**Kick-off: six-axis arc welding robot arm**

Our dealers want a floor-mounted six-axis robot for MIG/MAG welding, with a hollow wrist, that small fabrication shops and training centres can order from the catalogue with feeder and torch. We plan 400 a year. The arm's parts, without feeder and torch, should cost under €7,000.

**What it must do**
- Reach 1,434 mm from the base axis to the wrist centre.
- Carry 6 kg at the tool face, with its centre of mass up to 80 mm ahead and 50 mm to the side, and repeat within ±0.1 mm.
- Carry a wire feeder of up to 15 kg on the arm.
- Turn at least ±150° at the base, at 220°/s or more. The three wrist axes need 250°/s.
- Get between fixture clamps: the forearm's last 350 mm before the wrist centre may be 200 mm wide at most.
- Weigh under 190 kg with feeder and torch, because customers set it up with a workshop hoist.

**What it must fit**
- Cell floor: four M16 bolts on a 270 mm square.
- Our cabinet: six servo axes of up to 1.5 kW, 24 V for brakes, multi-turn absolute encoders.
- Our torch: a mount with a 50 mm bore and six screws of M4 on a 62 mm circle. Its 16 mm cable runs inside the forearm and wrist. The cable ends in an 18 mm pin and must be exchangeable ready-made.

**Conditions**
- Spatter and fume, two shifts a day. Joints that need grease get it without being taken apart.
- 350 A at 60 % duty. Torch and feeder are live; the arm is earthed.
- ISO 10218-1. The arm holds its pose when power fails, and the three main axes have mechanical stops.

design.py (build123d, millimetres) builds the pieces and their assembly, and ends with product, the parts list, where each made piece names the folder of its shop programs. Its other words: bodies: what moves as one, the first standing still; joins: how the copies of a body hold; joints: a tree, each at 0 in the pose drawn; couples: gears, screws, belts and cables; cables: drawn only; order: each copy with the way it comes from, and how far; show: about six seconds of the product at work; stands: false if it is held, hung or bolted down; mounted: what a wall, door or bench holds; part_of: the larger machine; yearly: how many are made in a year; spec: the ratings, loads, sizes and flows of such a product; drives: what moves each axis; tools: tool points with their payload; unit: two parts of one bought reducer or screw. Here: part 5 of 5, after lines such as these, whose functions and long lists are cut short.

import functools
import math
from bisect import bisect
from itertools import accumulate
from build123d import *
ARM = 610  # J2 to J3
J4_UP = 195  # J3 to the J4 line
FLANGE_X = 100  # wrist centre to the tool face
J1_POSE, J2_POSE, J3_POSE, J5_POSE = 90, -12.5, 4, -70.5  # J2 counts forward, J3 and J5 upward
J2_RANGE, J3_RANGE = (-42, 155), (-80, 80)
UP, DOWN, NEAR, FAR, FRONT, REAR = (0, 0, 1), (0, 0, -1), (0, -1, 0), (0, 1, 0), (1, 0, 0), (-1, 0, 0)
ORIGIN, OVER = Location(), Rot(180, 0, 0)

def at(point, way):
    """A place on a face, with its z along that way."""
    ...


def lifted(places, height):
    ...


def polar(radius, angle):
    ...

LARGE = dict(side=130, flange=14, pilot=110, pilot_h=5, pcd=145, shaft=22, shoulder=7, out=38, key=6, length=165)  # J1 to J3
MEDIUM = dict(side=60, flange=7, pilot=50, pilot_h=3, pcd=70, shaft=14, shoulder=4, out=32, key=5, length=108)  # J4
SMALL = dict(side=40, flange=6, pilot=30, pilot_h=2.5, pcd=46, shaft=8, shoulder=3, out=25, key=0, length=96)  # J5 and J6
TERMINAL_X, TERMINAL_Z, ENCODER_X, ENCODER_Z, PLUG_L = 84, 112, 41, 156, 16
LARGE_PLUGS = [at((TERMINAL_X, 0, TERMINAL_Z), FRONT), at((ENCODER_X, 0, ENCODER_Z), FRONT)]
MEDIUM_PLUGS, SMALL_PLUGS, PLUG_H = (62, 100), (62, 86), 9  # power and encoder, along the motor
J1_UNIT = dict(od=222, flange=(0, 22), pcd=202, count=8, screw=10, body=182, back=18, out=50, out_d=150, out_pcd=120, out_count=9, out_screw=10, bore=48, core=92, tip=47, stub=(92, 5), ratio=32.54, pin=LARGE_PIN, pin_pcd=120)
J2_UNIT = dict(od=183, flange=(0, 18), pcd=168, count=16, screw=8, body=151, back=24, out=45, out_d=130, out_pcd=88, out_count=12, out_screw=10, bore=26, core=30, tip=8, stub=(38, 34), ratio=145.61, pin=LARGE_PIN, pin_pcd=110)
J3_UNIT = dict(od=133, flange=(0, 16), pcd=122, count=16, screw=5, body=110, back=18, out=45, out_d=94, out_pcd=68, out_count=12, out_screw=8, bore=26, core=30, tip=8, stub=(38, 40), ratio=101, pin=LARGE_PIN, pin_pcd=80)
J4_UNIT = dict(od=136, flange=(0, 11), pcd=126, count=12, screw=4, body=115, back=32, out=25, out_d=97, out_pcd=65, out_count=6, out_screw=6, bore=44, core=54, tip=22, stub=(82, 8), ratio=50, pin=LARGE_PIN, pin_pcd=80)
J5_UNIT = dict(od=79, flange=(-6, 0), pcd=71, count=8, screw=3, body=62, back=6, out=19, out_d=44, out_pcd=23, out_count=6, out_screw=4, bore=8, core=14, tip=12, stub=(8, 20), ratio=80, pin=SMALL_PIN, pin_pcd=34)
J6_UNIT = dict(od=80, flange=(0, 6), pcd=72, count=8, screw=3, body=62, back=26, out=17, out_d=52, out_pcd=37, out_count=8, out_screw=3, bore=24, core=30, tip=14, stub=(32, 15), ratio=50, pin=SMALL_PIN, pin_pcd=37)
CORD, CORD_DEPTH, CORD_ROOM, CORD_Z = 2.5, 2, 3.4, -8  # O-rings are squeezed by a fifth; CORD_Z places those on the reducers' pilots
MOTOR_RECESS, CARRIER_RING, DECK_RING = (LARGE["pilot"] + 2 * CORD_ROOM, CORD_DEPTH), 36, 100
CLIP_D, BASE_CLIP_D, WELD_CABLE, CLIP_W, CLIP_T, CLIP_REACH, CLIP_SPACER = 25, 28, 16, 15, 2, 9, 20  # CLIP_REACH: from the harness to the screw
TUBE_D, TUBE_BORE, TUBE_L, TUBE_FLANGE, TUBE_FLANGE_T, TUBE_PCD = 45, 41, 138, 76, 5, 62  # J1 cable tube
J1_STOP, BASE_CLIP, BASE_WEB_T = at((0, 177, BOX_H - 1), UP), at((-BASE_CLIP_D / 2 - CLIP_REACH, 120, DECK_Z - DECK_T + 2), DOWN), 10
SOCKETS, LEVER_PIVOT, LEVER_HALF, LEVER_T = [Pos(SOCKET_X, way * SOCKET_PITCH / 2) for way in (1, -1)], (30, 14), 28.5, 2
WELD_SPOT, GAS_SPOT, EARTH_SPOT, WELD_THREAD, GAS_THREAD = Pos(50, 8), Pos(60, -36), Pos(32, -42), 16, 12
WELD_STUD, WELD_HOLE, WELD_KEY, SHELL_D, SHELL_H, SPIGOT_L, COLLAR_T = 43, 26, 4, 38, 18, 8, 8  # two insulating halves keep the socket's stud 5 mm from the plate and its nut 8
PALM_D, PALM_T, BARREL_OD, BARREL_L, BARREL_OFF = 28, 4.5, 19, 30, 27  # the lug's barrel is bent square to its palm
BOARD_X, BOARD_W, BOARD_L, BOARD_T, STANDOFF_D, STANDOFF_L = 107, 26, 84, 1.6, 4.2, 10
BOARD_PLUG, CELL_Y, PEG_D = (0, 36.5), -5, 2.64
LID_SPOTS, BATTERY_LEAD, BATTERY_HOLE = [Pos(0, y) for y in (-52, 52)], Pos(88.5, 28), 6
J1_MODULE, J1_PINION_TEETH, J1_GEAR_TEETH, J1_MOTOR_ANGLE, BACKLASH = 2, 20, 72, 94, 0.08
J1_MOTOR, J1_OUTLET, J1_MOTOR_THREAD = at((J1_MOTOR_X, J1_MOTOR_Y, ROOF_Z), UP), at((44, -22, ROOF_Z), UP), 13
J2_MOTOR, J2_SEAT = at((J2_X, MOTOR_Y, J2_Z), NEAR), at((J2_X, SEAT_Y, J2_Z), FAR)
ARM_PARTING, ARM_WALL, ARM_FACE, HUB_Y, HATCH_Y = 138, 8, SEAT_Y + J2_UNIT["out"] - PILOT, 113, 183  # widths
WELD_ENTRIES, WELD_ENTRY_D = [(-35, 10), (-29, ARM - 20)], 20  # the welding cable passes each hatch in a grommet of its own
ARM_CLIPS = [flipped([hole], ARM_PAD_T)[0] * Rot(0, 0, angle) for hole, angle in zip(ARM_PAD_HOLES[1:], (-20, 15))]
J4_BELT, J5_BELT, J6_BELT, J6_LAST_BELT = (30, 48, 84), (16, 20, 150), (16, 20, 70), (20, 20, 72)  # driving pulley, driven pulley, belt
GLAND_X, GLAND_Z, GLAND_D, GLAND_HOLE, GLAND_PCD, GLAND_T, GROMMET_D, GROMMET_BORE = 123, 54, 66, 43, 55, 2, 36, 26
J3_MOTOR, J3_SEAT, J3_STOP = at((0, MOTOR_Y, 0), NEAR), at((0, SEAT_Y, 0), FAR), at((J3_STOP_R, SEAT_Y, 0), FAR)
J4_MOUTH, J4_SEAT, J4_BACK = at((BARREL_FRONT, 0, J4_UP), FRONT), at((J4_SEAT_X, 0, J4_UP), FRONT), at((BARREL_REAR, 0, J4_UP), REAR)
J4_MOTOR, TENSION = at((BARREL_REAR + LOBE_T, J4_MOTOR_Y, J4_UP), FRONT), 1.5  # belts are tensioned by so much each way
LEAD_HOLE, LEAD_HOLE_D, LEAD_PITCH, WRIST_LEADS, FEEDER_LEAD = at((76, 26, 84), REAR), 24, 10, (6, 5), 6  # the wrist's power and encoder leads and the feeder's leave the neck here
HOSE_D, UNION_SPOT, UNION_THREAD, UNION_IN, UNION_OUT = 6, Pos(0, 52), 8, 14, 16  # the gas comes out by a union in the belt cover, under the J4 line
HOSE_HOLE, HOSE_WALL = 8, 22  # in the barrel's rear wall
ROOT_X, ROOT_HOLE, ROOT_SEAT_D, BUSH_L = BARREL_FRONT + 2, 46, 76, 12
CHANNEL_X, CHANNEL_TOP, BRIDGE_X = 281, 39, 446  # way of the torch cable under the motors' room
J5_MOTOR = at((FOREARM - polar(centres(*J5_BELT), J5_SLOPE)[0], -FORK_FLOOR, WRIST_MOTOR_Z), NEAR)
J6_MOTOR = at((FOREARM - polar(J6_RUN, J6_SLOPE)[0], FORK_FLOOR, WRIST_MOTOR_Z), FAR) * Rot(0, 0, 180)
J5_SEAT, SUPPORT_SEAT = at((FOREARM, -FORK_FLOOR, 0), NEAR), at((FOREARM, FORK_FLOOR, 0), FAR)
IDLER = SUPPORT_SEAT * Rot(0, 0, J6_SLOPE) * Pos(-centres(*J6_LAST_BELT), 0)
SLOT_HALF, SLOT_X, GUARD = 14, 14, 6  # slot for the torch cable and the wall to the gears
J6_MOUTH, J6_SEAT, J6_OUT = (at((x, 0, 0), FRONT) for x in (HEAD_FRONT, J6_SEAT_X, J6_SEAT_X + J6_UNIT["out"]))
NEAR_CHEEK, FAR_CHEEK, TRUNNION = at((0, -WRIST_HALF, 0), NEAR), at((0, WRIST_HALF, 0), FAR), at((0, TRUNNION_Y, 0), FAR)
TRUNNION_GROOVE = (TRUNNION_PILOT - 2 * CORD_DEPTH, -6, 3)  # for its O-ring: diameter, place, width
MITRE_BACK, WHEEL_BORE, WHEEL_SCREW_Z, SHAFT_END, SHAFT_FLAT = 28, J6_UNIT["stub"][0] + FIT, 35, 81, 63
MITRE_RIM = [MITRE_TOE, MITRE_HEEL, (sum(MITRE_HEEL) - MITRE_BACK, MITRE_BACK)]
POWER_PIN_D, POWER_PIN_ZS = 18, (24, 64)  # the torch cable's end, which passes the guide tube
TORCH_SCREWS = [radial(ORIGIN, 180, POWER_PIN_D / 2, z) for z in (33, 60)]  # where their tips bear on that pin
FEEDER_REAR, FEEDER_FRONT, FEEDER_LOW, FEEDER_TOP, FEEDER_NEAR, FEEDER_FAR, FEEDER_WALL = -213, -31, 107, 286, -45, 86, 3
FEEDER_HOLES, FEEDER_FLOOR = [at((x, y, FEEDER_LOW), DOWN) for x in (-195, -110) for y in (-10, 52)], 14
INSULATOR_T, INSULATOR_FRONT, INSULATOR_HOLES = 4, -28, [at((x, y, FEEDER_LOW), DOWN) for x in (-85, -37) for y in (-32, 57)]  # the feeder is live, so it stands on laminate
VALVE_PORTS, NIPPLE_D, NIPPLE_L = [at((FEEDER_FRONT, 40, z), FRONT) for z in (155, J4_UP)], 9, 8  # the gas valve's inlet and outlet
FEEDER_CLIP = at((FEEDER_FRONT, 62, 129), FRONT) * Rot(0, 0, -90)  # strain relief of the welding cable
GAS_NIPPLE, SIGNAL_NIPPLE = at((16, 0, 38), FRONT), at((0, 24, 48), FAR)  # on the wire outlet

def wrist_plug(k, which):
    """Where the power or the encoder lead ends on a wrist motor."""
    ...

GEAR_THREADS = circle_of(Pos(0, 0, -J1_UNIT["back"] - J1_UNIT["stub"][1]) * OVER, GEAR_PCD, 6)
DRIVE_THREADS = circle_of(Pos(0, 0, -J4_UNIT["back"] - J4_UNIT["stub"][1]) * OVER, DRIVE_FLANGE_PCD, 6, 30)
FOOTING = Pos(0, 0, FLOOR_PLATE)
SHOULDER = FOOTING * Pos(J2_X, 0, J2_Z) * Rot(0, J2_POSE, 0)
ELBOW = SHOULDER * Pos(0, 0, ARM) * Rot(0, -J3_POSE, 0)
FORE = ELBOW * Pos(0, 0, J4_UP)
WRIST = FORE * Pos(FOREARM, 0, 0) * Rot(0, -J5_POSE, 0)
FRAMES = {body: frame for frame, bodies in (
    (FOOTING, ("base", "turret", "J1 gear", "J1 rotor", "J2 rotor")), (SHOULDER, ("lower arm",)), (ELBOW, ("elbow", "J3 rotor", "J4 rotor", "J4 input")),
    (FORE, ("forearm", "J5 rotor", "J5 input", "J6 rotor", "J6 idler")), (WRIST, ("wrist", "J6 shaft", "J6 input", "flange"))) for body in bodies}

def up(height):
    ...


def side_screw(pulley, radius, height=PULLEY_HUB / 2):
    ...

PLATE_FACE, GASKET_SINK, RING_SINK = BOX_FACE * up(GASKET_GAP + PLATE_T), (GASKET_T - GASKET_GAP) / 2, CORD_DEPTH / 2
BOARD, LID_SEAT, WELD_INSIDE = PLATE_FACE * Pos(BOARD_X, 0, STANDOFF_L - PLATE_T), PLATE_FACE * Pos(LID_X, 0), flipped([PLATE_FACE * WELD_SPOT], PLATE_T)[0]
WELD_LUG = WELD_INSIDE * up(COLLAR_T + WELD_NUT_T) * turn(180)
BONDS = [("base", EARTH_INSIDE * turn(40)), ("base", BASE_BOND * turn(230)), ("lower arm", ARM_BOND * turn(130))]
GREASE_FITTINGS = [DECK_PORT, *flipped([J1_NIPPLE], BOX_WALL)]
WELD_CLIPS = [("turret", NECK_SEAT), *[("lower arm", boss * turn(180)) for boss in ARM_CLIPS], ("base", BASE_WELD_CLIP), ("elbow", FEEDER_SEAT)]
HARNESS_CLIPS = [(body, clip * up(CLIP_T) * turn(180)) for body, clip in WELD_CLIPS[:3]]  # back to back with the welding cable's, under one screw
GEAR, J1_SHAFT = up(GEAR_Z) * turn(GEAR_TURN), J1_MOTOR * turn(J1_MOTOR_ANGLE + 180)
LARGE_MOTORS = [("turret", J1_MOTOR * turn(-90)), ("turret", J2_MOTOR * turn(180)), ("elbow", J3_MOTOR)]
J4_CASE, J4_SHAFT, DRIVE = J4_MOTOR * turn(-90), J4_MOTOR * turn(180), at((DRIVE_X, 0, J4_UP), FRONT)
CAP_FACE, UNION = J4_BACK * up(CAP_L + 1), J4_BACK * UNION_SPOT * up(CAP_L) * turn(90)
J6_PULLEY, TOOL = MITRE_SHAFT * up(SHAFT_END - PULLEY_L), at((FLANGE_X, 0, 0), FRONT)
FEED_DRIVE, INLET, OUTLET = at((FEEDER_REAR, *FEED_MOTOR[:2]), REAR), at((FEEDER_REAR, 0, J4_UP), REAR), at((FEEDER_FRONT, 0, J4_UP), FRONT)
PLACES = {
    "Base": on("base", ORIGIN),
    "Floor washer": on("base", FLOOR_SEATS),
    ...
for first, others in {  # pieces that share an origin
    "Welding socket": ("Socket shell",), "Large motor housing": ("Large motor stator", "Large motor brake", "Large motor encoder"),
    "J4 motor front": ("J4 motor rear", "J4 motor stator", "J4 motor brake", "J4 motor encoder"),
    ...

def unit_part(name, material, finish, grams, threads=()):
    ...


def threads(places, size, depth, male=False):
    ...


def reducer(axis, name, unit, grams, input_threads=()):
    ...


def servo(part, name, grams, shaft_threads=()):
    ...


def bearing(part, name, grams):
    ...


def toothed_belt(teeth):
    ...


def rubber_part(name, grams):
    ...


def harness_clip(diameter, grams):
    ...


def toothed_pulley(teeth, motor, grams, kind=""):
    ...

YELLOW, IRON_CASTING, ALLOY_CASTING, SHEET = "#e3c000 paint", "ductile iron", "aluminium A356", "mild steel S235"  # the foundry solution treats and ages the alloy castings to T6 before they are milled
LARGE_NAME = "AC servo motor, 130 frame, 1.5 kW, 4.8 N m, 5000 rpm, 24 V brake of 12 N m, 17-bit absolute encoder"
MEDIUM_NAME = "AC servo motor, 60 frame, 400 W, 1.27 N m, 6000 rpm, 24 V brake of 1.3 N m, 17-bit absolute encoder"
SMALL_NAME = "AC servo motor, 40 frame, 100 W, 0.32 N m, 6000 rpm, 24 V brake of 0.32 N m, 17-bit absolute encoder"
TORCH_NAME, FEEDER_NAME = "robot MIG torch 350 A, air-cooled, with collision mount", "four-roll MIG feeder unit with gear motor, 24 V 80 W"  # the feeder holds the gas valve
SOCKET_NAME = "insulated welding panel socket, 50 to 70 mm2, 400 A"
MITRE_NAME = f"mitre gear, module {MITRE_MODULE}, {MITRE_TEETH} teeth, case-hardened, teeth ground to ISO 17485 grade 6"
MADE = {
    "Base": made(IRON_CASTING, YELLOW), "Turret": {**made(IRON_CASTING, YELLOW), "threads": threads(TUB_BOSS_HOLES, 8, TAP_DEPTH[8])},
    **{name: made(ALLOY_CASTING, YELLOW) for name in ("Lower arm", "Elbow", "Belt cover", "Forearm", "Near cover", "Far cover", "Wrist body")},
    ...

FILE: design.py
FASTENERS = {  # cap screws are of class 12.9; all but the earth screws go in with threadlocker, and the grease plugs with thread sealant
    "ISO4762 M3x6": ["Board screw"], "ISO4762 M3x12": ["J5 case screw", "J6 case screw"], "ISO4762 M3x16": ["Tool flange screw"], "ISO4762 M4x6": ["Lid screw"],
    "ISO4762 M4x10": ["Panel socket screw", "Tub cover screw", "Hatch screw", "Motor plate screw", "Wrist motor screw", "Idler seat screw", "Support cap screw"],
    "ISO4762 M4x12": ["Drive tube screw", "Sleeve screw", "Trunnion screw", "Insulator screw"], "ISO4762 M4x16": ["Cover screw"], "ISO4762 M4x20": ["J4 case screw"],
    "ISO4762 M4x25": ["J4 pulley screw", "J5 output screw"], "ISO4762 M4x30": ["Belt cover screw", "Adapter screw"], "ISO4762 M5x10": ["Gland screw"], "ISO4762 M5x12": ["Connector plate screw", "Cable tube screw"],
    "ISO4762 M5x20": ["Centre gear screw"], "ISO4762 M5x25": ["J3 case screw", "J4 motor screw"], "ISO4762 M6x10": ["Bonding screw"], "ISO4762 M6x12": ["Earth screw"], "ISO4762 M6x16": ["Pinion screw", "Clip screw"],
    "ISO4762 M6x25": ["J4 output screw", "Feeder screw"], "ISO4762 M6x35": ["Spacer screw"], "ISO4762 M6x45": ["Draw screw"], "ISO4762 M8x12": ["Pad screw"], "ISO4762 M8x20": ["Bracket screw"], "ISO4762 M8x25": ["Large motor screw"],
    "ISO4762 M8x30": ["J2 case screw", "Boss screw"], "ISO4762 M8x35": ["J3 carrier screw"], "ISO4762 M10x35": ["J1 carrier screw"], "ISO4762 M10x40": ["J1 case screw", "J2 carrier screw"], "ISO7380 M4x10": ["Front plate screw"],
    "ISO4026 M4x5": ["Wheel set screw"], "ISO4026 M4x6": ["Pulley set screw"], "ISO4026 M5x16": ["Torch set screw"], "ISO4026 M6x12": ["Stop set screw"], "ISO4026 M8x10": ["Grease plug"], "ISO4032 M6": ["Earth nut"], "ISO4032 M8": ["Boss nut"],
}
BOUGHT = {
    **{name: {"bought": size, "finish": "blackened steel"} for size, names in FASTENERS.items() for name in names},
    "Floor bolt": {"bought": "ISO4762 M16x50", "finish": "blackened steel", "hosted": True}, "Floor washer": {"bought": "ISO7089 M16", "finish": "blackened steel"}, "Pad washer": {"bought": "ISO7089 M8"}, "Gas coupling nut": {"bought": "ISO4035 M12"},
    "Welding socket nut": {"bought": "ISO4035 M16", "material": "brass", "finish": "brass"}, "Lug washer": {"bought": "ISO7089 M16", "material": "brass", "finish": "brass"},
    "Welding lug": unit_part("tubular crimp lug, 90 degrees, 70 mm2, M16", "copper", "tin", 60), "Lug spring washer": unit_part("spring lock washer DIN 127 B 16", "spring steel", "zinc steel", 9),
    "Standoff": {"bought": f"STANDOFF M3x{STANDOFF_L}"}, "Tool dowel": {"bought": "ISO2338 4x10"}, "Zero pin": {"bought": "ISO2338 4x6"},
    "Large dowel": unit_part("diamond locating pin, hardened, shank 5 m6 x 8, head 4.96 x 8", "steel", "ground steel", 2),
    "Small dowel": unit_part("diamond locating pin, hardened, shank 3 m6 x 4, head 2.96 x 4", "steel", "ground steel", 0.4),
    "Mount washer": unit_part("small washer ISO 7092 M4, 4.3 x 8 x 0.5, 300 HV", "steel", "blackened steel", 0.15), "Feeder washer": {"bought": "ISO7089 M6"}, "Gas union nut": {"bought": "ISO4035 M8"},
    **{f"J{k} O-ring": {"bought": f"ORING {unit['body'] - 2 * CORD_DEPTH}x{CORD}"} for k, unit in enumerate((J1_UNIT, J2_UNIT, J3_UNIT), 1)},
    **{f"{name} O-ring": {"bought": f"ORING {bore}x{CORD}"} for name, bore in (("Deck", DECK_RING), ("Tube", TUBE_D), ("Motor", LARGE["pilot"]), ("Carrier", CARRIER_RING), ("Trunnion", TRUNNION_GROOVE[0]))},
    **reducer("J1", "hollow cycloidal reducer, size 50, 32.54 to 1, 490 N m", J1_UNIT, (6400, 5300, 2500), threads(GEAR_THREADS, 5, 12)),
    **reducer("J2", "cycloidal reducer with input gear, size 60, 145.61 to 1, 600 N m", J2_UNIT, (3150, 5400, 350)),
    **reducer("J3", "cycloidal reducer with input gear, size 25, 101 to 1, 245 N m", J3_UNIT, (1400, 2700, 350)),
    **reducer("J4", "strain wave reducer, hollow unit 32, 50 to 1, 76 N m, bore 44", J4_UNIT, (1200, 1400, 400), threads(DRIVE_THREADS, 4, 7.5)),
    **reducer("J5", "strain wave reducer, flat unit 17 with input shaft, 80 to 1, 15 N m", J5_UNIT, (290, 210, 30)),
    **reducer("J6", "strain wave reducer, hollow unit 17, 50 to 1, 16 N m, bore 24", J6_UNIT, (400, 350, 110)),
    **servo("Large motor", LARGE_NAME, (2600, 2000, 950, 30), threads([up(-LARGE["out"]) * OVER], 6, 16)), "Large motor housing": unit_part(LARGE_NAME, "aluminium", "#1c1f22 paint", 2400),
    "Large motor bolt": unit_part(LARGE_NAME, "steel", "zinc steel", 1.7), "Large motor plug": unit_part(LARGE_NAME, "brass", "nickel", 20),
    **servo("J4 motor", MEDIUM_NAME, (440, 430, 150, 8)), "J4 motor rear": unit_part(MEDIUM_NAME, "aluminium", "#24282d paint", 220),
    "J4 motor front": unit_part(MEDIUM_NAME, "aluminium", "aluminium", 240),
    **servo("Wrist motor", SMALL_NAME, (170, 160, 58, 4)), "Wrist motor housing": unit_part(SMALL_NAME, "aluminium", "#24282d paint", 190),
    **bearing("Large bearing", "thin section bearing 60 x 78 x 10, radial, 61812-2RZ, C3, greased for life, 11.4 kN", 104),  # gap seals on both sides
    **bearing("Support bearing", "thin section bearing 30 x 42 x 7, radial, 61806-2RS, C3, greased for life, 2.9 kN", 26),  # lip seals on both sides
    **bearing("Shaft bearing", "BEARING 6801", 6), **bearing("Idler bearing", "BEARING 688", 4),  # both with two shields (ZZ), greased for life
    "J4 belt": toothed_belt(J4_BELT[2]), "J5 belt": toothed_belt(J5_BELT[2]), "J6 motor belt": toothed_belt(J6_BELT[2]), "J6 wrist belt": toothed_belt(J6_LAST_BELT[2]),
    "J4 motor pulley": toothed_pulley(J4_BELT[0], MEDIUM, 60), "Wrist motor pulley": toothed_pulley(J5_BELT[0], SMALL, 18), "Wrist pulley": toothed_pulley(J5_BELT[1], SMALL, 27),
    "J5 pulley": toothed_pulley(J5_BELT[1], SMALL, 25, ", one flange"), "Wheel shim": unit_part("shim ring 25 x 32 x 0.5", "steel", "bright steel", 1.2),
    "Mitre wheel": unit_part(f"{MITRE_NAME}, bore 32 with a shoulder and a set screw's thread", "alloy steel", "ground steel", 125, threads([side_screw(ORIGIN, MITRE_RIM[2][0], WHEEL_SCREW_Z)], 4, 6)),
    "Mitre pinion": unit_part(f"{MITRE_NAME}, bore 12 H7", "alloy steel", "ground steel", 85), "Guide liner": unit_part("PTFE tube 19 x 20, 89 long, one end flared", "PTFE", "white plastic", 6),
    "Idler circlip": {**unit_part("shaft circlip DIN 471 8 x 0.8, groove 7.6 x 0.9", "spring steel", "blackened steel", 0.2), "flexible": True},
    "Shaft circlip": {**unit_part("shaft circlip DIN 471 12 x 1, groove 11.5 x 1.1", "spring steel", "blackened steel", 0.5), "flexible": True},
    "J1 shaft seal": rubber_part("rotary shaft seal 45 x 62 x 8, type A, nbr", 25), "Sealing cap": rubber_part("end cap seal 32 x 3, nbr", 5), "Lip ring": rubber_part("axial lip seal for a 138 bore, nbr", 17),
    "Grommet": rubber_part("slit grommet for a 36 hole in 2 mm sheet, bore 26", 7), "Harness grommet": rubber_part("slit grommet with tie collar for a 36 hole in 2 mm sheet, bore 25", 10),
    "Welding cable grommet": rubber_part("grommet for a 20 hole in 2 mm sheet, bore 17", 3),
    "Guide seal": rubber_part("rotary shaft seal 22 x 28 x 4, type G, nbr", 2), "Mitre shaft seal": rubber_part("rotary shaft seal 12 x 18 x 3, type G, nbr", 1),
    "Battery grommet": rubber_part("grommet for a 6 hole in 4 mm sheet, bore 3", 0.3), "Battery lid": unit_part("flanged box, open below, 92 x 42 x 30, ABS V0", "ABS", "black plastic", 25),
    "Lead bush": rubber_part("slit cable entry bush for a 24 hole, five leads", 5), "Lead entry": rubber_part("slit cable entry plate for a 86 x 36 cut-out, four leads", 35),
    "Hole plug": rubber_part("blind plug for a 6 hole, nbr", 0.3), "Stop buffer": rubber_part("buffer sleeve 20 x 34 x 46, polyurethane, 95 Shore A", 33), "J1 buffer": rubber_part("buffer sleeve 20 x 28 x 46, polyurethane, 95 Shore A", 17),
    "J3 buffer": rubber_part("buffer sleeve 16 x 34 x 46, polyurethane, 95 Shore A", 39),
    "Mount cap": unit_part("blind plug for an 8.4 hole, silicone, 250 C", "silicone", "black rubber", 0.3), "Feeder bush": unit_part("insulating shoulder bush M6, 8.7 x 5.5, epoxy glass", "FR4", "dark grey plastic", 1),
    "Serrated washer": unit_part("serrated lock washer DIN 6798 A 6.4", "spring steel", "zinc steel", 0.3), "Sleeve bush": unit_part("plain bush 42 x 46 x 12, dry-running plastic", "PA6", "grey plastic", 5),
    "Base clip": harness_clip(BASE_CLIP_D, 24), "Harness clip": harness_clip(CLIP_D, 22), "Welding cable clip": harness_clip(WELD_CABLE, 16),
    "Clip spacer": unit_part("aluminium round spacer M6 x 20, plain, outside 12", "aluminium", "aluminium", 4),
    "Cable tie": {**unit_part("cable tie 4.8 x 200", "PA6", "black plastic", 1), "flexible": True}, "Earth terminal": unit_part("crimp ring terminal M6, 1.5-2.5 mm2", "copper", "tin", 1.5),
    "Grease nipple": unit_part("grease nipple M6, DIN 71412 A, straight", "steel", "zinc steel", 3, threads([ORIGIN], 6, 5.5, True)),
    "Eye bolt": unit_part("eye bolt DIN580 M12, 340 kg, steel C15E, painted", "steel", YELLOW, 170, threads([ORIGIN], 12, 20.5, True)),
    "Panel socket": unit_part("heavy-duty panel connector, size 16B, two levers, 40 poles, keyed, 250 V 10 A", "aluminium", "grey paint", 260),
    "Power socket": unit_part("heavy-duty modular panel connector, size 16B, two levers, 9 pins of 40 A and 24 of 10 A, earth on the frame, keyed, 250 V", "aluminium", "grey paint", 300),
    "Welding socket": unit_part(SOCKET_NAME, "brass", "brass", 90, threads([up(-SPIGOT_L)], WELD_THREAD, WELD_STUD - SPIGOT_L, True)), "Socket shell": unit_part(SOCKET_NAME, "PA6-GF30", "black plastic", 22),
    "Socket collar": unit_part("rear insulating collar 38 x 8 for a 26 panel hole", "PA6-GF30", "black plastic", 8),
    "Gas union": unit_part("bulkhead gas union M8 for a 6 mm hose", "brass", "nickel", 16, threads([ORIGIN], UNION_THREAD, UNION_IN, True)),
    "Grease fitting": unit_part("push-in fitting M6 for a 6 mm grease line, straight", "brass", "nickel", 12, threads([ORIGIN], 6, 5, True)),
    "Gas coupling": unit_part("bulkhead gas coupling M12 for a 6 mm hose", "brass", "brass", 55, threads([ORIGIN], GAS_THREAD, 18, True)),
    "Torch mount": unit_part(TORCH_NAME, "aluminium", "#24282d paint", 800, threads(lifted(TORCH_SCREWS, 16.5), 5, 16)), "Torch boot": rubber_part("bellows for the torch's collision mount, 72 x 74", 70),
    "Power pin": unit_part("power pin 18 x 40 of a through-arm torch cable, 350 A", "brass", "brass", 80),
    "Torch holder": unit_part(TORCH_NAME, "aluminium", "#24282d paint", 140), "Torch collar": unit_part(TORCH_NAME, "brass", "brass", 40), "Torch neck": unit_part(TORCH_NAME, "copper", "black plastic", 200),
    "Torch diffuser": unit_part(TORCH_NAME, "brass", "brass", 20), "Gas nozzle": unit_part(TORCH_NAME, "copper", "nickel", 90),
    "Feeder case": unit_part(FEEDER_NAME, "aluminium", "#3a4048 paint", 1700, threads(FEEDER_HOLES, 6, 12) + threads(INSULATOR_HOLES, 4, 10) + threads([FEEDER_CLIP], 6, 15)),
    "Gas valve": unit_part(FEEDER_NAME, "brass", "brass", 130), "Feeder window": unit_part(FEEDER_NAME, "PC", "clear", 30),
    "Door pull": unit_part(FEEDER_NAME, "PA6", "black plastic", 1), "Feeder stud": unit_part(FEEDER_NAME, "steel", "zinc steel", 0.7),
    "Feeder frame": unit_part(FEEDER_NAME, "aluminium", "dark grey paint", 630), "Feeder guide": unit_part(FEEDER_NAME, "aluminium", "aluminium", 50),
    "Feed roll": unit_part(FEEDER_NAME, "steel", "bright steel", 190), "Pressure roll": unit_part(FEEDER_NAME, "steel", "bright steel", 100), "Feed gear": unit_part(FEEDER_NAME, "steel", "bright steel", 70),
    "Feeder gearbox": unit_part(FEEDER_NAME, "aluminium", "aluminium", 400), "Feeder motor": unit_part(FEEDER_NAME, "steel", "#24282d paint", 1300),
    "Wire inlet": unit_part(FEEDER_NAME, "brass", "brass", 180), "Wire outlet": unit_part(FEEDER_NAME, "brass", "brass", 340), "Cable ferrule": unit_part(FEEDER_NAME, "PA6", "black plastic", 5),
}


def named(name, *which):
    """The names of a piece's copies: all of them, or those with these numbers."""
    return [f"{name}-{k}" for k in which or range(1, len(PLACES[name]) + 1)]


def place_of(copy):
    name, number = copy.rsplit("-", 1)
    return PLACES[name][int(number) - 1][1]


def heading(place, way=UP):
    return [round(value, 6) for value in (place * Pos(way)).position - place.position]


def hinge(name, on_body, moves, place, **more):
    return {"name": name, "type": "hinge", "on": on_body, "moves": moves, "at": list(place.position), "axis": heading(place), **more}


def fit(names, travel, way=UP):
    """Puts copies in along their own axis."""
    names = named(names) if isinstance(names, str) else names
    return {"put": names, "from": heading(place_of(names[0]), way), "travel": travel}


def laid(name, how, *which):
    return {"put": named(name, *which), "in_place": how}


def first(*names):
    return {"put": [copy for name in names for copy in (named(name) if name in PLACES else [name])]}


def group(name, steps, like, travel, way=UP):
    """Builds a group aside, and puts it in along the axis of one of its copies."""
    return [{"group": name, "steps": steps}, {"put": [f"@{name}"], "from": heading(place_of(like), way), "travel": travel}]


def rings(name, k=1):
    return named(f"{name} outer ring", k) + named(f"{name} inner ring", k)


def parts(prefix, k=1, count=1):
    """All copies of the k-th of so many units whose pieces' names begin alike."""
    names = [name for name in PLACES if name.startswith(prefix) and BOUGHT[name]["bought"] == BOUGHT[prefix + (" rotor" if "motor" in prefix else " case")]["bought"]]
    return [copy for name in names for copy in named(name)[(k - 1) * len(PLACES[name]) // count:k * len(PLACES[name]) // count]]


def sold_as(title):
    return [copy for name, piece in BOUGHT.items() if piece["bought"] == title for copy in named(name)]


STOP_PINS, BUFFERS = named("Stop pin") + named("J3 stop pin"), named("J1 buffer") + named("Stop buffer") + named("J3 buffer")
DOWELS = named("Large dowel") + named("Small dowel")  # in the case and the output of J1 to J6


def pinned(axis):
    k = int(axis[1])
    return [first(*parts(f"{axis} reducer")), *[fit([pin], 12, DOWN) for pin in DOWELS[2 * k - 2:2 * k]]]


def bond(k, travel):
    return [fit(named("Earth terminal", k + 1), travel), fit(named("Serrated washer", k + 1), travel), fit(named("Bonding screw", k), travel + 10)]


def cycloidal(axis, *more):
    return [*pinned(axis), laid(f"{axis} O-ring", "opened"), *more]


def large_motor(k, travel, *more):
    return [*group(f"J{k} motor", [first(*parts("Large motor", k, 3)), laid("Motor O-ring", "opened", k), *more], f"Large motor housing-{k}", travel),
            fit(named("Large motor screw", *range(4 * k - 3, 4 * k + 1)), 170 if k == 1 else 190), fit(named("Grease plug", k), 130 if k == 1 else 15)]


def stop(k):
    return [fit([STOP_PINS[k - 1]], 110), fit(named("Stop set screw", k), 70), fit([BUFFERS[k - 1]], 60)]


def arm_clips(k):
    """In at the hub's hatch, and along the inside to their boss."""
    run = Vector(-CLIP_D / 2, 0, k * ARM) - ARM_CLIPS[k].position
    return [{"put": named(clip, k + 2), "path": [heading(SHOULDER, way) for way in ((0, 12, 0), (run.X, 0, run.Z), (0, 100, 0))]} for clip in ("Welding cable clip", "Harness clip")]


def wrist_motor(k):
    return [*group(f"wrist motor {k}", [first(f"Motor plate-{k}"), fit(parts("Wrist motor", k, 2), 30), fit(named("Wrist motor screw", 2 * k - 1, 2 * k), 100),
                                        fit(named("Wrist motor pulley", k), 25, UP if k == 1 else DOWN), fit(named("Pulley set screw", k + 1), 12)], f"Motor plate-{k}", 130),
            fit(named("Motor plate screw", *range(3 * k - 2, 3 * k + 1)), 40)]


ORDER = [  # with the motor slid in, each belt is hooked over its flanged pulley and pushed sideways on to the open one, and O-rings are stretched on
    first("Base"), *stop(1), fit("Deck O-ring", 100),
    *group("turret", [
        first("Turret"), fit("J1 shaft seal", 80),
        *group("J1 reducer", cycloidal("J1", fit("Centre gear", 10), fit("Centre gear screw", 35), fit(rings("Large bearing"), 15, DOWN)), "J1 reducer case-1", 70), fit("J1 case screw", 50)], "Turret-1", 110),
    fit("J1 carrier screw", 90), *group("cable tube", [first("Cable tube"), laid("Tube O-ring", "opened")], "Cable tube-1", 200, DOWN), fit("Cable tube screw", 70),
    fit("Base clip", 65), fit(named("Welding cable clip", 4), 65), fit(named("Clip screw", 1, 2), 75), *bond(1, 60), fit(named("Grease fitting", 1), 65), fit(named("Grease nipple", 1), 60),
    {"put": named("Grease fitting", 2), "path": [heading(GREASE_FITTINGS[1], (0, 0, 10)), [0, 0, -45]]},
    fit(named("Eye bolt", 1), 280), fit(named("Eye bolt", 2), 280), *large_motor(1, 420, fit("Motor pinion", 40, DOWN), fit("Pinion washer", 10), fit("Pinion screw", 20)),
    *group("J2 reducer", cycloidal("J2"), "J2 reducer case-1", 130), fit("J2 case screw", 60), *stop(2), *large_motor(2, 190), fit(named("Draw screw", 1), 90),
    fit(named("Clip spacer", 1), 15), fit(named("Welding cable clip", 1), 15), fit(named("Harness clip", 1), 30), fit(named("Spacer screw", 1), 45),
    *group("lower arm", [first("Lower arm"), fit("Carrier O-ring", 25), *arm_clips(0), *arm_clips(1), fit(named("Clip screw", 3, 4), 90)], "Lower arm-1", 110, FAR),
    fit("J2 load ring", 80), fit("J2 carrier screw", 110), fit(named("Grease nipple", 2), 80), *bond(2, 80),
    *group("elbow", [
        first("Elbow"), fit(named("Zero pin", 1), 10), laid("Lead bush", "opened"), *group("J3 reducer", cycloidal("J3"), "J3 reducer case-1", 90), fit("J3 case screw", 60), *stop(3), *large_motor(3, 190), fit(named("Draw screw", 2), 90),
        *group("J4 reducer", [*pinned("J4"), fit("Drive tube", 10, DOWN), fit("Drive tube screw", 110), fit(rings("Large bearing", 2), 20, DOWN)], "J4 reducer case-1", 170), fit("J4 case screw", 40),
        fit("J4 pulley", 20, DOWN), fit("J4 pulley screw", 35),
        fit(parts("J4 motor"), 190), fit("Nut bar", 15), fit("J4 motor screw", 140), fit("J4 motor pulley", 25), fit(named("Pulley set screw", 1), 40), laid("J4 belt", "wound"),
        *group("belt cover", [first("Belt cover"), fit("Gas union", 20), fit("Gas union nut", 55)], "Belt cover-1", 40), fit("Belt cover screw", 65), fit("J4 sleeve", 235), fit("Sleeve screw", 20), fit("Lip ring", 15),
        *group("near gland", [first("Gland plate-1"), fit(named("Grommet", 3), 10)], "Gland plate-1", 15), fit(named("Gland screw", *range(1, 7)), 20),
        *group("far gland", [first("Gland plate-2"), laid("Harness grommet", "opened")], "Gland plate-2", 15), fit(named("Gland screw", *range(7, 13)), 30), laid("Cable tie", "tied"),
    ], "Elbow-1", 120, NEAR),
    fit("J3 load ring", 80), fit("J3 carrier screw", 110), fit(named("Grease nipple", 3), 80),
    *group("forearm", [first("Forearm"), fit(named("Zero pin", 2), 10), fit("Sleeve bush", 20, DOWN), fit(named("Hole plug", 1, 2, 3), 32), fit(named("Hole plug", 4, 5, 6), 32)], "Forearm-1", 25, FRONT), fit("J4 output screw", 450),
    *group("wrist", [
        first("Wrist body"), fit("Guide seal", 85), fit(named("Grease nipple", 4), 30), fit(named("Grease plug", 4), 35),
        *group("J6 reducer", [*pinned("J6"), fit("Wheel shim", 20, DOWN), fit("Mitre wheel", 20, DOWN), fit("Wheel set screw", 20)], "J6 reducer case-1", 85), fit("J6 case screw", 35),
        fit("Guide tube", 90), fit("Tool flange", 30), fit("Tool flange screw", 30), fit(named("Tool dowel", 1), 12), fit("Front plate", 15), fit("Front plate screw", 18)], "Wrist body-1", 130, FRONT),
    *group("J5 reducer", [*pinned("J5"), fit("J5 pulley", 25), fit(named("Pulley set screw", 4), 15)], "J5 reducer case-1", 50, DOWN), fit("J5 case screw", 35),
    fit("J5 output screw", 130), fit("Sealing cap", 70),
    *group("trunnion", [first("Trunnion"), fit("Mesh shim", 12, DOWN), laid("Trunnion O-ring", "opened"), fit("Mitre shaft seal", 15), fit(rings("Shaft bearing", 1), 10, DOWN), fit(rings("Shaft bearing", 2), 10),
                        *group("mitre shaft", [first("Mitre shaft"), fit("Mitre pinion", 10, DOWN)], "Mitre shaft-1", 55, DOWN), laid("Shaft circlip", "opened")], "Trunnion-1", 65),
    fit("Trunnion screw", 55),
    *group("support", [first("Support cap"), fit(rings("Support bearing"), 12, DOWN)], "Support cap-1", 40), fit("Support cap screw", 35),
    fit("Wrist pulley", 25), fit(named("Pulley set screw", 5), 15),
    *group("idler", [first("Idler seat"), *group("twin pulley", [first("Twin pulley"), fit(rings("Idler bearing", 1), 8, DOWN), fit(rings("Idler bearing", 2), 8)], "Twin pulley-1", 30), laid("Idler circlip", "opened")], "Idler seat-1", 35),
    fit("Idler seat screw", 40), *wrist_motor(2), laid("J6 motor belt", "wound"), laid("J6 wrist belt", "wound"), *wrist_motor(1), laid("J5 belt", "wound"), laid("Lead entry", "opened"),
    fit(named("Cover gasket", 1), 15), fit("Near cover", 20), fit(named("Cover screw", *range(1, 11)), 25),
    fit(named("Cover gasket", 2), 15, DOWN), fit("Far cover", 20), fit(named("Cover screw", *range(11, 21)), 25),
    *group("shoulder hatch", [first("Shoulder hatch"), fit(named("Grommet", 1), 10), laid("Welding cable grommet", "opened", 1)], "Grommet-1", 15),
    *group("elbow hatch", [first("Elbow hatch"), fit(named("Grommet", 2), 10), laid("Welding cable grommet", "opened", 2)], "Grommet-2", 15), fit("Hatch screw", 20),
    fit("Plate gasket", 10),
    *group("connector plate", [
        first("Connector plate"), fit("Standoff", 12, DOWN), fit("Power socket", 20), fit("Panel socket", 20), fit("Panel socket screw", 40), fit(sold_as(SOCKET_NAME), 50), fit("Socket collar", 45),
        fit(named("Welding socket nut", 1), 35), fit("Welding lug", 30), fit("Lug washer", 30), fit("Lug spring washer", 30), fit(named("Welding socket nut", 2), 30),
        fit("Gas coupling", 20), fit("Gas coupling nut", 20), fit("Earth screw", 15), fit(named("Earth terminal", 1), 12), fit(named("Serrated washer", 1), 12), fit("Earth nut", 12),
        laid("Battery grommet", "opened"), fit("Battery board", 15), fit("Board screw", 12)], "Connector plate-1", 70), fit("Connector plate screw", 20), fit("Battery lid", 35), fit("Lid screw", 40),
    fit("Tub cover", 15), fit("Tub cover screw", 20), *group("boss screw", [first("Boss screw"), fit("Boss nut", 32, DOWN)], "Boss screw-1", 30), fit("Pad washer", 10), fit("Pad screw", 20),
    *group("feeder", [first(*sold_as(FEEDER_NAME)), fit("Feeder insulator", 10, DOWN), fit("Insulator screw", 15), fit("Feeder bracket", 20, DOWN), fit("Feeder bush", 10), fit("Feeder washer", 10), fit("Feeder screw", 30),
                      fit(named("Clip spacer", 2), 15), fit(named("Welding cable clip", 5), 15), fit(named("Spacer screw", 2), 45)], "Feeder bracket-1", 40, REAR), fit("Bracket screw", 150),
    fit("Guide liner", 95), fit("Torch adapter", 12), fit(named("Tool dowel", 2), 12), fit(sold_as(TORCH_NAME), 20),
    fit("Mount bush", 60), fit("Mount washer", 50), fit("Adapter screw", 75), fit("Mount cap", 40), laid("Torch boot", "opened"),
    fit("Power pin", 220, DOWN), fit("Torch set screw", 30),
    *[{"put": named(name, *pair), "path": [[0, 0, lift], [way * 120, 0, 0]]} for name, lift in (("Floor washer", 5), ("Floor bolt", 65)) for pair, way in (((1, 2), -1), ((3, 4), 1))],
]


def route(*points):
    """Points of (body, place, direction) in their bodies' frames, as the product sees them."""
    return [[body, (FRAMES[body] * Pos(point)).position, Vector(heading(FRAMES[body], way)).normalized()] for body, point, way in points]


def strand(points, radius, angle):
    """One cable of a bundle that follows these points without twisting."""
    across, before, out = Vector(FRONT), points[0][2], []
    for body, point, way in points:
        if before.cross(way).length > 1e-6:
            across = across.rotate(Axis((0, 0, 0), before.cross(way)), before.get_angle(way))
        across, before = (across - way * across.dot(way)).normalized(), way
        out.append([body, point + across.rotate(Axis((0, 0, 0), way), angle) * radius, way])
    return out


def plug(body, place, leaving=False):
    return route((body, tuple(place.position), heading(place, UP if leaving else DOWN)))


def cable(diameter, *stretches, finish="black rubber"):
    return {"d": diameter, "finish": finish, "through": [[body, [round(v, 2) for v in point], [round(v, 3) for v in way]] for stretch in stretches for body, point, way in stretch]}

def socket_pin(k, x, y=0, leaving=True):
    return plug("base", PLATE_FACE * SOCKETS[k] * Pos(x, y, -16) * OVER, leaving)


def terminal(k):
    return plug(BONDS[k][0], BONDS[k][1] * at((-20, 0, 3), REAR))


def clipped(body, clip, diameter=CLIP_D, way=FAR):
    return body, tuple((clip * Pos(diameter / 2 + CLIP_REACH, 0, diameter / 2 + CLIP_T)).position), heading(clip, way)


RING, POWER_RING, ENCODER_RING, WRIST_RING, TUBE_YS = 9, 16, 14.5, 14, (8.4, -12.3)  # radii on which the cables lie in their bundles; harness and welding cable in the J1 tube
TO_CLIP = route(("base", (-3, 157, 35), (0.2, -1, 0)), clipped("base", BASE_CLIP, BASE_CLIP_D))
IN_BASE = route(("base", (0, 56, 20), NEAR), ("base", (0, TUBE_YS[0], 58), UP), ("turret", (0, TUBE_YS[0], 200), UP))
J2_LOOP = route(clipped(*HARNESS_CLIPS[0], way=NEAR), ("turret", (25, 160, 378), (0.05, 1, 0.05)), ("turret", (90, 280, 410), (1, 0.05, 0.4)), ("lower arm", (0, HATCH_Y + 14, 0), NEAR), ("lower arm", (0, HATCH_Y, 0), NEAR))
IN_ARM = route(("lower arm", (-10, 145, 44), (-0.3, -0.15, 1)), clipped(*HARNESS_CLIPS[1], way=NEAR), ("lower arm", (-38, 136, 190), UP), ("lower arm", (-38, 138, 330), UP), ("lower arm", (-30, 136, 430), (0.15, 0, 1)),
               clipped(*HARNESS_CLIPS[2], way=NEAR), ("lower arm", (-3, 143, ARM - 44), (0.15, 0.3, 1)))
J3_LOOP = route(("lower arm", (0, HATCH_Y, ARM), FAR), ("lower arm", (0, HATCH_Y + 12, ARM), FAR), ("elbow", (52, 246, 30), (1, 0, 0.6)), ("elbow", (114, 185, 60), (0.1, -1, 0)), ("elbow", (GLAND_X, 70, GLAND_Z), NEAR), ("elbow", (GLAND_X, 36, GLAND_Z), NEAR))
TO_ARM = IN_BASE + route(("turret", (27, -10, 285), (0.1, -0.1, 1)), ("turret", (28, -13, 335), UP)) + J2_LOOP
HARNESS = TO_ARM + IN_ARM + J3_LOOP
WELD_RUN = route(  # in clips and grommets of its own, with air between it and the harness
    ("base", (51, 164, 40), NEAR), clipped(*WELD_CLIPS[3], WELD_CABLE), ("base", (60, 42, 14), (-0.4, -1, -0.45)), ("base", (25, 2, 14), (-1, -0.7, 0.6)), ("base", (0, TUBE_YS[1], 60), UP), ("turret", (0, TUBE_YS[1], 196), UP),
    ("turret", (14, -40, 285), (0.15, -0.2, 1)), ("turret", (25, -47, 352), (0.1, 0.15, 1)), clipped(*WELD_CLIPS[0], WELD_CABLE), ("turret", (6, 200, 404), FAR), ("turret", (63, 261, 428), (1, 0, 0.4)),
    *[("lower arm", (WELD_ENTRIES[0][0], HATCH_Y + y, WELD_ENTRIES[0][1]), NEAR) for y in (16, 0)], clipped(*WELD_CLIPS[1], WELD_CABLE), ("lower arm", (-82, 134, 190), UP), ("lower arm", (-78, 136, 380), (0.1, 0, 1)),
    clipped(*WELD_CLIPS[2], WELD_CABLE), *[("lower arm", (WELD_ENTRIES[1][0], HATCH_Y + y, WELD_ENTRIES[1][1]), FAR) for y in (2, 12)],
    ("elbow", (-18, 264, 43), (0.2, 0.1, 1)), ("elbow", (-1, 188, 122), NEAR), clipped(*WELD_CLIPS[4], WELD_CABLE, NEAR))
TORCH_RUN = route(  # 60 mm longer than the straight way: it snakes between the forks, and is drawn straight at the end of J5's range
    ("elbow", (110, 0, J4_UP), FRONT), ("forearm", (ROOT_X + 16, 0, 0), FRONT), ("forearm", (353, 0, 10), (1, 0.3, 0.2)), ("forearm", (450, 30, 16), FRONT), ("forearm", (509, -2, 30), (1, -0.9, 0.8)), ("forearm", (587, -10, 60), (1, 0.25, -0.2)),
    ("wrist", (-20, 0, 0), FRONT), ("wrist", (SLOT_X, 0, 0), FRONT), ("flange", (FLANGE_X + POWER_PIN_ZS[0], 0, 0), FRONT))
J4_PLUGS = [J4_CASE * at((MEDIUM["side"] / 2 + PLUG_H / 2, 0, MEDIUM_PLUGS[0] - 8), DOWN), J4_CASE * at((MEDIUM["side"] / 2 + PLUG_H / 2, -8, MEDIUM_PLUGS[1]), NEAR)]


def from_base(start, spot, angle, radius=RING, points=HARNESS):
    """At that spot through the base clip, where the fifteen leads lie packed to 27 mm, and on at that angle in the bundle."""
    return start + [[body, point + (spot[0], 0, spot[1]), way] for body, point, way in TO_CLIP] + strand(points, radius, angle)


def taped(body, clip, diameter):
    """The harness is wound with cloth tape to the size of a clip, whose lining then grips it."""
    return cable(diameter, route(*[clipped(body, clip * Pos(0, way * (CLIP_W / 2 + 2)), diameter) for way in (-1, 1)]))


def through_gland(x, z):
    return route(("elbow", (GLAND_X + x, -36, GLAND_Z + z), NEAR), ("elbow", (GLAND_X + x, -56, GLAND_Z + z), NEAR))


def through_bush(y, z):
    """Once round in the elbow's neck, and out at its rear."""
    hole = LEAD_HOLE.position + (0, y, z)
    return route(("elbow", (GLAND_X - y, -2, 72 + z), (0, -1, 0.4)), ("elbow", (147, -26 - y, 80 + z), FRONT), ("elbow", (171 + y, 0, 84 + z), FAR),
                 ("elbow", tuple(hole + (68, 0, 0)), REAR), ("elbow", tuple(hole - (3, 0, 0)), REAR))


def to_wrist_motor(k, which):
    """Round into the J4 sleeve, and up to a wrist motor's plug."""
    y, z, end = (0.5 - k) * LEAD_PITCH, (which - 0.5) * LEAD_PITCH, wrist_plug(k, which)
    across, low = polar(WRIST_RING, -90 + math.copysign(14 + 28 * which, y))
    return through_bush(y, z) + route(("elbow", (42, y + 14, 102 + z), (-1, -0.6, 0.6)), ("elbow", (14 + 2 * z, y - 18, 146), UP), ("elbow", (52, across, J4_UP + low), FRONT), ("forearm", (ROOT_X + 18, across, low), FRONT),
                                      ("forearm", (end.position.X - 18, end.position.Y / 2 + math.copysign(8, y), 0), (1, end.position.Y / 60, 0.8)), ("forearm", (end.position.X, end.position.Y, CHANNEL_TOP - 3), UP)) + plug("forearm", end)


# Supply rails, all from the cabinet, whose stop button cuts the drives' torque and lets the brakes fall:
#   motors: a servo drive each, 200 V three-phase; J1 to J3 7.5 A (22 A for a second) on 1.5 mm2 and the power socket's nine 40 A pins; J4 2.8 A (8.5 A) and J5, J6 1 A (3 A) on 0.5 mm2 and nine of its 10 A pins; power cables
#   brakes: 24 V from the brake relays; 0.8 A for J1 to J3, 0.3 A for J4 to J6; twelve more 10 A pins, and a pair in each power cable
#   encoders: 5 V, 0.15 A each and a serial pair to their drives; the 40-pole socket, screened encoder cables; 3.6 V, 0.09 mA from the battery board keeps their turn counts;
#     its cell is changed with the cabinet on, under the battery lid, where there is no other voltage
#   feeder: 24 V, 3.5 A from the welder, with a pair for its gas valve and one from the stop circuit; the 40-pole socket, feeder cable
#   collision switch: that last pair, 24 V, opened by a crash; the signal lead takes it from the wire outlet into the torch cable's sheath, and on to the power pin's two contacts in the torch mount
#   welding current: 350 A at 32 V and 60 % duty from the welder, by the insulated socket, a crimped lug, 70 mm2 of welding cable (355 A without a break) and the torch cable, back by the work's own lead
#   gas: coupling, hose in the harness, union in the belt cover, valve in the feeder, wire outlet, torch cable
#   earth: from the power socket's frame by leads of 2.5 mm2 to the connector plate, the base and the lower arm; by a core of each power cable to its motor, and so to turret, elbow and forearm
CABLES = [
    # J1 to J6: power with brake, then encoder
    cable(8, from_base(socket_pin(0, -30), (-9, -3), 205, POWER_RING, IN_BASE), route(("turret", (-14, -38, 272), UP)), plug("turret", LARGE_MOTORS[0][1] * LARGE_PLUGS[0] * up(PLUG_L))),
    cable(5, from_base(socket_pin(1, -30), (-10.5, 3.5), 175, ENCODER_RING, IN_BASE), route(("turret", (-28, -8, 270), (0, -0.2, 1)), ("turret", (-18, -6, 318), (0.3, 0.3, 1))), plug("turret", LARGE_MOTORS[0][1] * LARGE_PLUGS[1] * up(PLUG_L))),
    cable(8, from_base(socket_pin(0, 30), (6.5, -7), 335, POWER_RING, IN_BASE), route(("turret", (26, -44, 240), (0, -1, 0.4)), ("turret", (14, -122, 320), UP), ("turret", (14, -127, 404), UP)), plug("turret", LARGE_MOTORS[1][1] * LARGE_PLUGS[0] * up(PLUG_L))),
    cable(5, from_base(socket_pin(1, 30), (10, 4.5), 5, ENCODER_RING, IN_BASE), route(("turret", (36, -40, 236), (0, -1, 0.3)), ("turret", (4, -136, 320), (0, -0.2, 1)), ("turret", (4, -158, 400), (0, -0.2, 1))), plug("turret", LARGE_MOTORS[1][1] * LARGE_PLUGS[1] * up(PLUG_L))),
    cable(8, from_base(socket_pin(0, 0, -6), (-1, -3.5), 0, 0), through_gland(0, -7), route(("elbow", (GLAND_X + 2, -104, 22), (0, -1, -0.7))), plug("elbow", J3_MOTOR * LARGE_PLUGS[0] * up(PLUG_L))),
    cable(5, from_base(socket_pin(1, -20), (-5.5, 2.5), 192), through_gland(8, 0), route(("elbow", (152, -96, 44), (0.6, -1, -0.6)), ("elbow", (158, -150, 2), (-0.6, -0.8, -0.5))), plug("elbow", J3_MOTOR * LARGE_PLUGS[1] * up(PLUG_L))),
    cable(6, from_base(socket_pin(0, -20), (-5.5, -9), 231), through_gland(-3, 8), route(("elbow", (128, -90, 92), (0.2, -0.3, 1)), ("elbow", (139, -106, 132), (0.2, -0.2, 1))), plug("elbow", J4_PLUGS[0])),
    cable(5, from_base(socket_pin(1, -10), (-7, 7.5), 155), through_gland(4, 8), route(("elbow", (134, -92, 90), (0.2, -0.4, 1)), ("elbow", (148, -126, 134), (0.5, -0.5, 1)), ("elbow", (194, -140, 158), FRONT)), plug("elbow", J4_PLUGS[1])),
    cable(6, from_base(socket_pin(0, -10), (0.5, -10.5), 270), to_wrist_motor(0, 0)),
    cable(5, from_base(socket_pin(1, 10), (2.5, 10.5), 59), to_wrist_motor(0, 1)),
    cable(6, from_base(socket_pin(0, 10), (4.5, 1), 309), to_wrist_motor(1, 0)),
    cable(5, from_base(socket_pin(1, 20), (5.5, 6.5), 25), to_wrist_motor(1, 1)),
    # feeder, welding current, torch cable and the signal lead in its sheath
    cable(FEEDER_LEAD, from_base(socket_pin(1, 0), (-1.5, 6.5), 121), through_bush(0, 0), route(("elbow", (42, 14, 102), (-1, -0.6, 0.5)), ("elbow", (FEEDER_FRONT, -8, 128), REAR))),
    cable(WELD_CABLE, plug("base", WELD_LUG * Pos(0, BARREL_OFF, PALM_T + 3), True), WELD_RUN, route(("elbow", (-14, 4, J4_UP - 32), (-0.3, -0.2, 1)))),
    cable(16, plug("elbow", OUTLET * up(75), True), TORCH_RUN),
    cable(3, plug("elbow", OUTLET * SIGNAL_NIPPLE, True), route(("elbow", (28, 6, 266), (1, 1, 0)), ("elbow", (32, 20, 232), DOWN), ("elbow", (49, 3, J4_UP + 3), (1, -0.4, -0.4))), TORCH_RUN),
    # gas
    cable(HOSE_D, from_base(plug("base", PLATE_FACE * GAS_SPOT * up(-18) * OVER, True), (10.5, -1), 348), route(("elbow", (148, 0, 96), (0.3, 0, 1))), plug("elbow", J4_BACK * UNION_SPOT * up(-HOSE_WALL), True), plug("elbow", UNION * up(-UNION_IN), True)),
    cable(HOSE_D, plug("elbow", UNION * up(UNION_OUT), True), plug("elbow", VALVE_PORTS[0] * up(NIPPLE_L))),
    cable(HOSE_D, plug("elbow", VALVE_PORTS[1] * up(NIPPLE_L), True), plug("elbow", OUTLET * GAS_NIPPLE)),
    # battery and earth
    cable(3, plug("base", BOARD * Pos(*BOARD_PLUG, 8), True), route(("base", (98, 279, 43), (-1, 0, 0.45))), plug("base", PLATE_FACE * BATTERY_LEAD * up(14)), plug("base", PLATE_FACE * BATTERY_LEAD * up(-20)),
          route(("base", (88, 214, 76), UP), ("base", (60, 212, 100), (-1, 0, 0.3)), ("base", (8, 214, 112), REAR)), socket_pin(1, 38, -8, False), finish="red plastic"),
    cable(3.5, socket_pin(0, 38, -10), route(("base", (2, 226, 76), (0.2, 0.3, 1))), terminal(0), finish="green plastic"),
    cable(3.5, socket_pin(0, -36, 10), route(("base", (-58, 160, 42), (0, -1, 0))), terminal(1), finish="green plastic"),
    cable(3.5, from_base(socket_pin(0, 20, 10), (-1.5, 11.5), 90, RING, TO_ARM), route(("lower arm", (23, 132, 8), NEAR)), terminal(2), finish="green plastic"),
    # J1's grease line, the spatter sleeves round the harness's two loops, and its tape in the clips that they don't reach
    cable(HOSE_D, plug("base", GREASE_FITTINGS[1] * up(UNION_OUT), True), route(("base", (-52, 146, 16), NEAR), ("base", (-38, 50, 17), (0.15, -1, 0))), plug("base", GREASE_FITTINGS[0] * up(UNION_OUT)), finish="white plastic"),
    cable(CLIP_D, J2_LOOP, finish="#5a3c42 plastic"),
    cable(CLIP_D, J3_LOOP, finish="#5a3c42 plastic"),
    taped("base", BASE_CLIP, BASE_CLIP_D), *[taped(*clip, CLIP_D) for clip in HARNESS_CLIPS[1:]],
]

product = {
    "name": "Six-axis arc welding robot",
    "yearly": 400,
    "pieces": {**{name: {"folder": name.lower().replace(" ", "_"), **piece} for name, piece in MADE.items()}, **BOUGHT},
    "bodies": {body: [f"{name}-{k}" for name, spots in PLACES.items() for k, (carrier, _) in enumerate(spots, 1) if carrier == body] for body in FRAMES},
    "joins": [[a, b, "press"] for a, b in (
        ("J1 shaft seal-1", "Turret-1"), ("Large bearing inner ring-1", "Centre gear-1"), ("Large bearing inner ring-2", "Drive tube-1"), ("Lip ring-1", "Elbow-1"), ("Lead bush-1", "Elbow-1"),
        ("Harness grommet-1", "Gland plate-2"), ("Sleeve bush-1", "Forearm-1"), ("Sealing cap-1", "Wrist body-1"), ("Support bearing outer ring-1", "Support cap-1"), ("Tool dowel-1", "Tool flange-1"),
        ("Tool dowel-2", "Torch adapter-1"), ("Guide seal-1", "Wrist body-1"), ("Mitre pinion-1", "Mitre shaft-1"), ("Mitre shaft seal-1", "Trunnion-1"), ("Torch boot-1", "Torch mount-1"), *zip(named("Zero pin"), ("Elbow-1", "Forearm-1")),
        *zip(named("Grommet"), ("Shoulder hatch-1", "Elbow hatch-1", "Gland plate-1")), *zip(named("Welding cable grommet"), ("Shoulder hatch-1", "Elbow hatch-1")), ("Battery grommet-1", "Connector plate-1"),
        *zip(DOWELS, [copy for k in range(1, 7) for copy in parts(f"J{k} reducer")[:2]]),
        *zip(BUFFERS, STOP_PINS), *zip(named("Mount cap"), named("Mount bush")), *[(copy, "Forearm-1") for copy in named("Hole plug")],
        *[(copy, "Trunnion-1") for copy in named("Shaft bearing outer ring")], *[(copy, "Twin pulley-1") for copy in named("Idler bearing outer ring")],
        *[(copy, "Connector plate-1") for copy in named("Standoff")],  # self-clinching: pressed in until the sheet flows into their undercut
    )] + [["Cable tie-1", "Harness grommet-1", "tie"]],
    "joints": [
        hinge("J1", "base", "turret", FOOTING, range=[-170 - J1_POSE, 170 - J1_POSE]),
        hinge("J2", "turret", "lower arm", FOOTING * J2_SEAT, range=[end - J2_POSE for end in J2_RANGE]),
        hinge("J3", "lower arm", "elbow", ELBOW * J3_SEAT * OVER, range=[end - J3_POSE for end in J3_RANGE]),
        hinge("J4", "elbow", "forearm", ELBOW * J4_SEAT, range=[-150, 150]),
        hinge("J5", "forearm", "wrist", FORE * J5_SEAT, range=[-130 - J5_POSE, 105 - J5_POSE]),
        hinge("J6", "wrist", "flange", WRIST * J6_SEAT, range=[-220, 220]),
        hinge("J1 gear", "turret", "J1 gear", FOOTING * GEAR), hinge("J1 rotor", "turret", "J1 rotor", FOOTING * J1_MOTOR),
        hinge("J2 rotor", "turret", "J2 rotor", FOOTING * J2_MOTOR * OVER), hinge("J3 rotor", "elbow", "J3 rotor", ELBOW * J3_MOTOR),
        hinge("J4 input", "elbow", "J4 input", ELBOW * J4_SEAT), hinge("J4 rotor", "elbow", "J4 rotor", ELBOW * J4_MOTOR),
        hinge("J5 input", "forearm", "J5 input", FORE * J5_SEAT), hinge("J5 rotor", "forearm", "J5 rotor", FORE * J5_MOTOR),
        hinge("J6 input", "wrist", "J6 input", WRIST * J6_SEAT), hinge("J6 shaft", "wrist", "J6 shaft", WRIST * TRUNNION),
        hinge("J6 idler", "forearm", "J6 idler", FORE * IDLER), hinge("J6 rotor", "forearm", "J6 rotor", FORE * J6_MOTOR),
    ],
    "couples": [
        {"follows": "J1 gear", "drive": "J1", "ratio": -J1_UNIT["ratio"], "between": ["J1 reducer input-1", "J1 reducer case-1"], "unit": True},
        {"follows": "J1 rotor", "drive": "J1 gear", "ratio": -J1_GEAR_TEETH / J1_PINION_TEETH, "between": ["Motor pinion-1", "Centre gear-1"]},
        {"follows": "J2 rotor", "drive": "J2", "ratio": J2_UNIT["ratio"], "between": ["J2 reducer input-1", "J2 reducer carrier-1"], "unit": True},
        {"follows": "J3 rotor", "drive": "J3", "ratio": -J3_UNIT["ratio"], "between": ["J3 reducer input-1", "J3 reducer case-1"], "unit": True},
        {"follows": "J4 input", "drive": "J4", "ratio": -J4_UNIT["ratio"], "between": ["J4 reducer input-1", "J4 reducer output-1"], "unit": True},
        {"follows": "J4 rotor", "drive": "J4 input", "between": ["J4 motor pulley-1", "J4 pulley-1"], "belt": "J4 belt-1"},
        {"follows": "J5 input", "drive": "J5", "ratio": -J5_UNIT["ratio"], "between": ["J5 reducer input-1", "J5 reducer output-1"], "unit": True},
        {"follows": "J5 rotor", "drive": "J5 input", "between": ["Wrist motor pulley-1", "J5 pulley-1"], "belt": "J5 belt-1"},
        {"follows": "J6 input", "drive": "J6", "ratio": -J6_UNIT["ratio"], "between": ["J6 reducer input-1", "J6 reducer output-1"], "unit": True},
        {"follows": "J6 shaft", "drive": "J6 input", "ratio": -1, "between": ["Mitre pinion-1", "Mitre wheel-1"]},
        {"follows": "J6 idler", "drive": "J6 shaft", "between": ["Twin pulley-1", "Wrist pulley-1"], "belt": "J6 wrist belt-1"},
        {"follows": "J6 rotor", "drive": "J6 idler", "between": ["Wrist motor pulley-2", "Twin pulley-1"], "belt": "J6 motor belt-1"},
    ],
    "drives": [{"joint": joint, "by": [f"{motor} stator-{k}", f"{motor} rotor-{k}"], "rated": rated, "peak": peak, "speed": speed, "brake": True, **({"with": "J5"} if joint == "J6" else {})} for joint, motor, k, rated, peak, speed in (
        ("J1", "Large motor", 1, 440, 1225, 256), ("J2", "Large motor", 2, 550, 1300, 160), ("J3", "Large motor", 3, 245, 612, 296),
        ("J4", "J4 motor", 1, 68, 200, 294), ("J5", "Wrist motor", 1, 15, 29, 294), ("J6", "Wrist motor", 2, 10, 30, 427))],
    "tools": [{"on": "Tool flange-1", "at": list((WRIST * TOOL).position), "payload_kg": 6}],
    "cables": CABLES,
    "order": ORDER,
    "show": [
        {"move": {"J1": -35, "J2": 50, "J3": -8, "J4": 0, "J5": 42, "J6": -110}, "seconds": 1.3},
        {"move": {"J1": -12, "J2": 44, "J3": -17, "J4": 12, "J5": 44, "J6": -95}, "seconds": 1.2, "steady": True},
        {"move": {"J1": 12, "J2": 50, "J3": -8, "J4": 40, "J5": 36, "J6": -60}, "seconds": 1.2, "steady": True},
        {"move": {"J1": 22, "J2": 46, "J3": -12, "J4": -45, "J5": 30, "J6": 115}, "seconds": 1.4},
        {"move": {"J1": 0, "J2": 0, "J3": 0, "J4": 0, "J5": 0, "J6": 0}, "seconds": 1.2},
    ],
    "stands": False,
    "part_of": "welding cell",
    "mounted": ["Base-1", *named("Floor bolt")],
    "spec": {"grams": 157500},
}
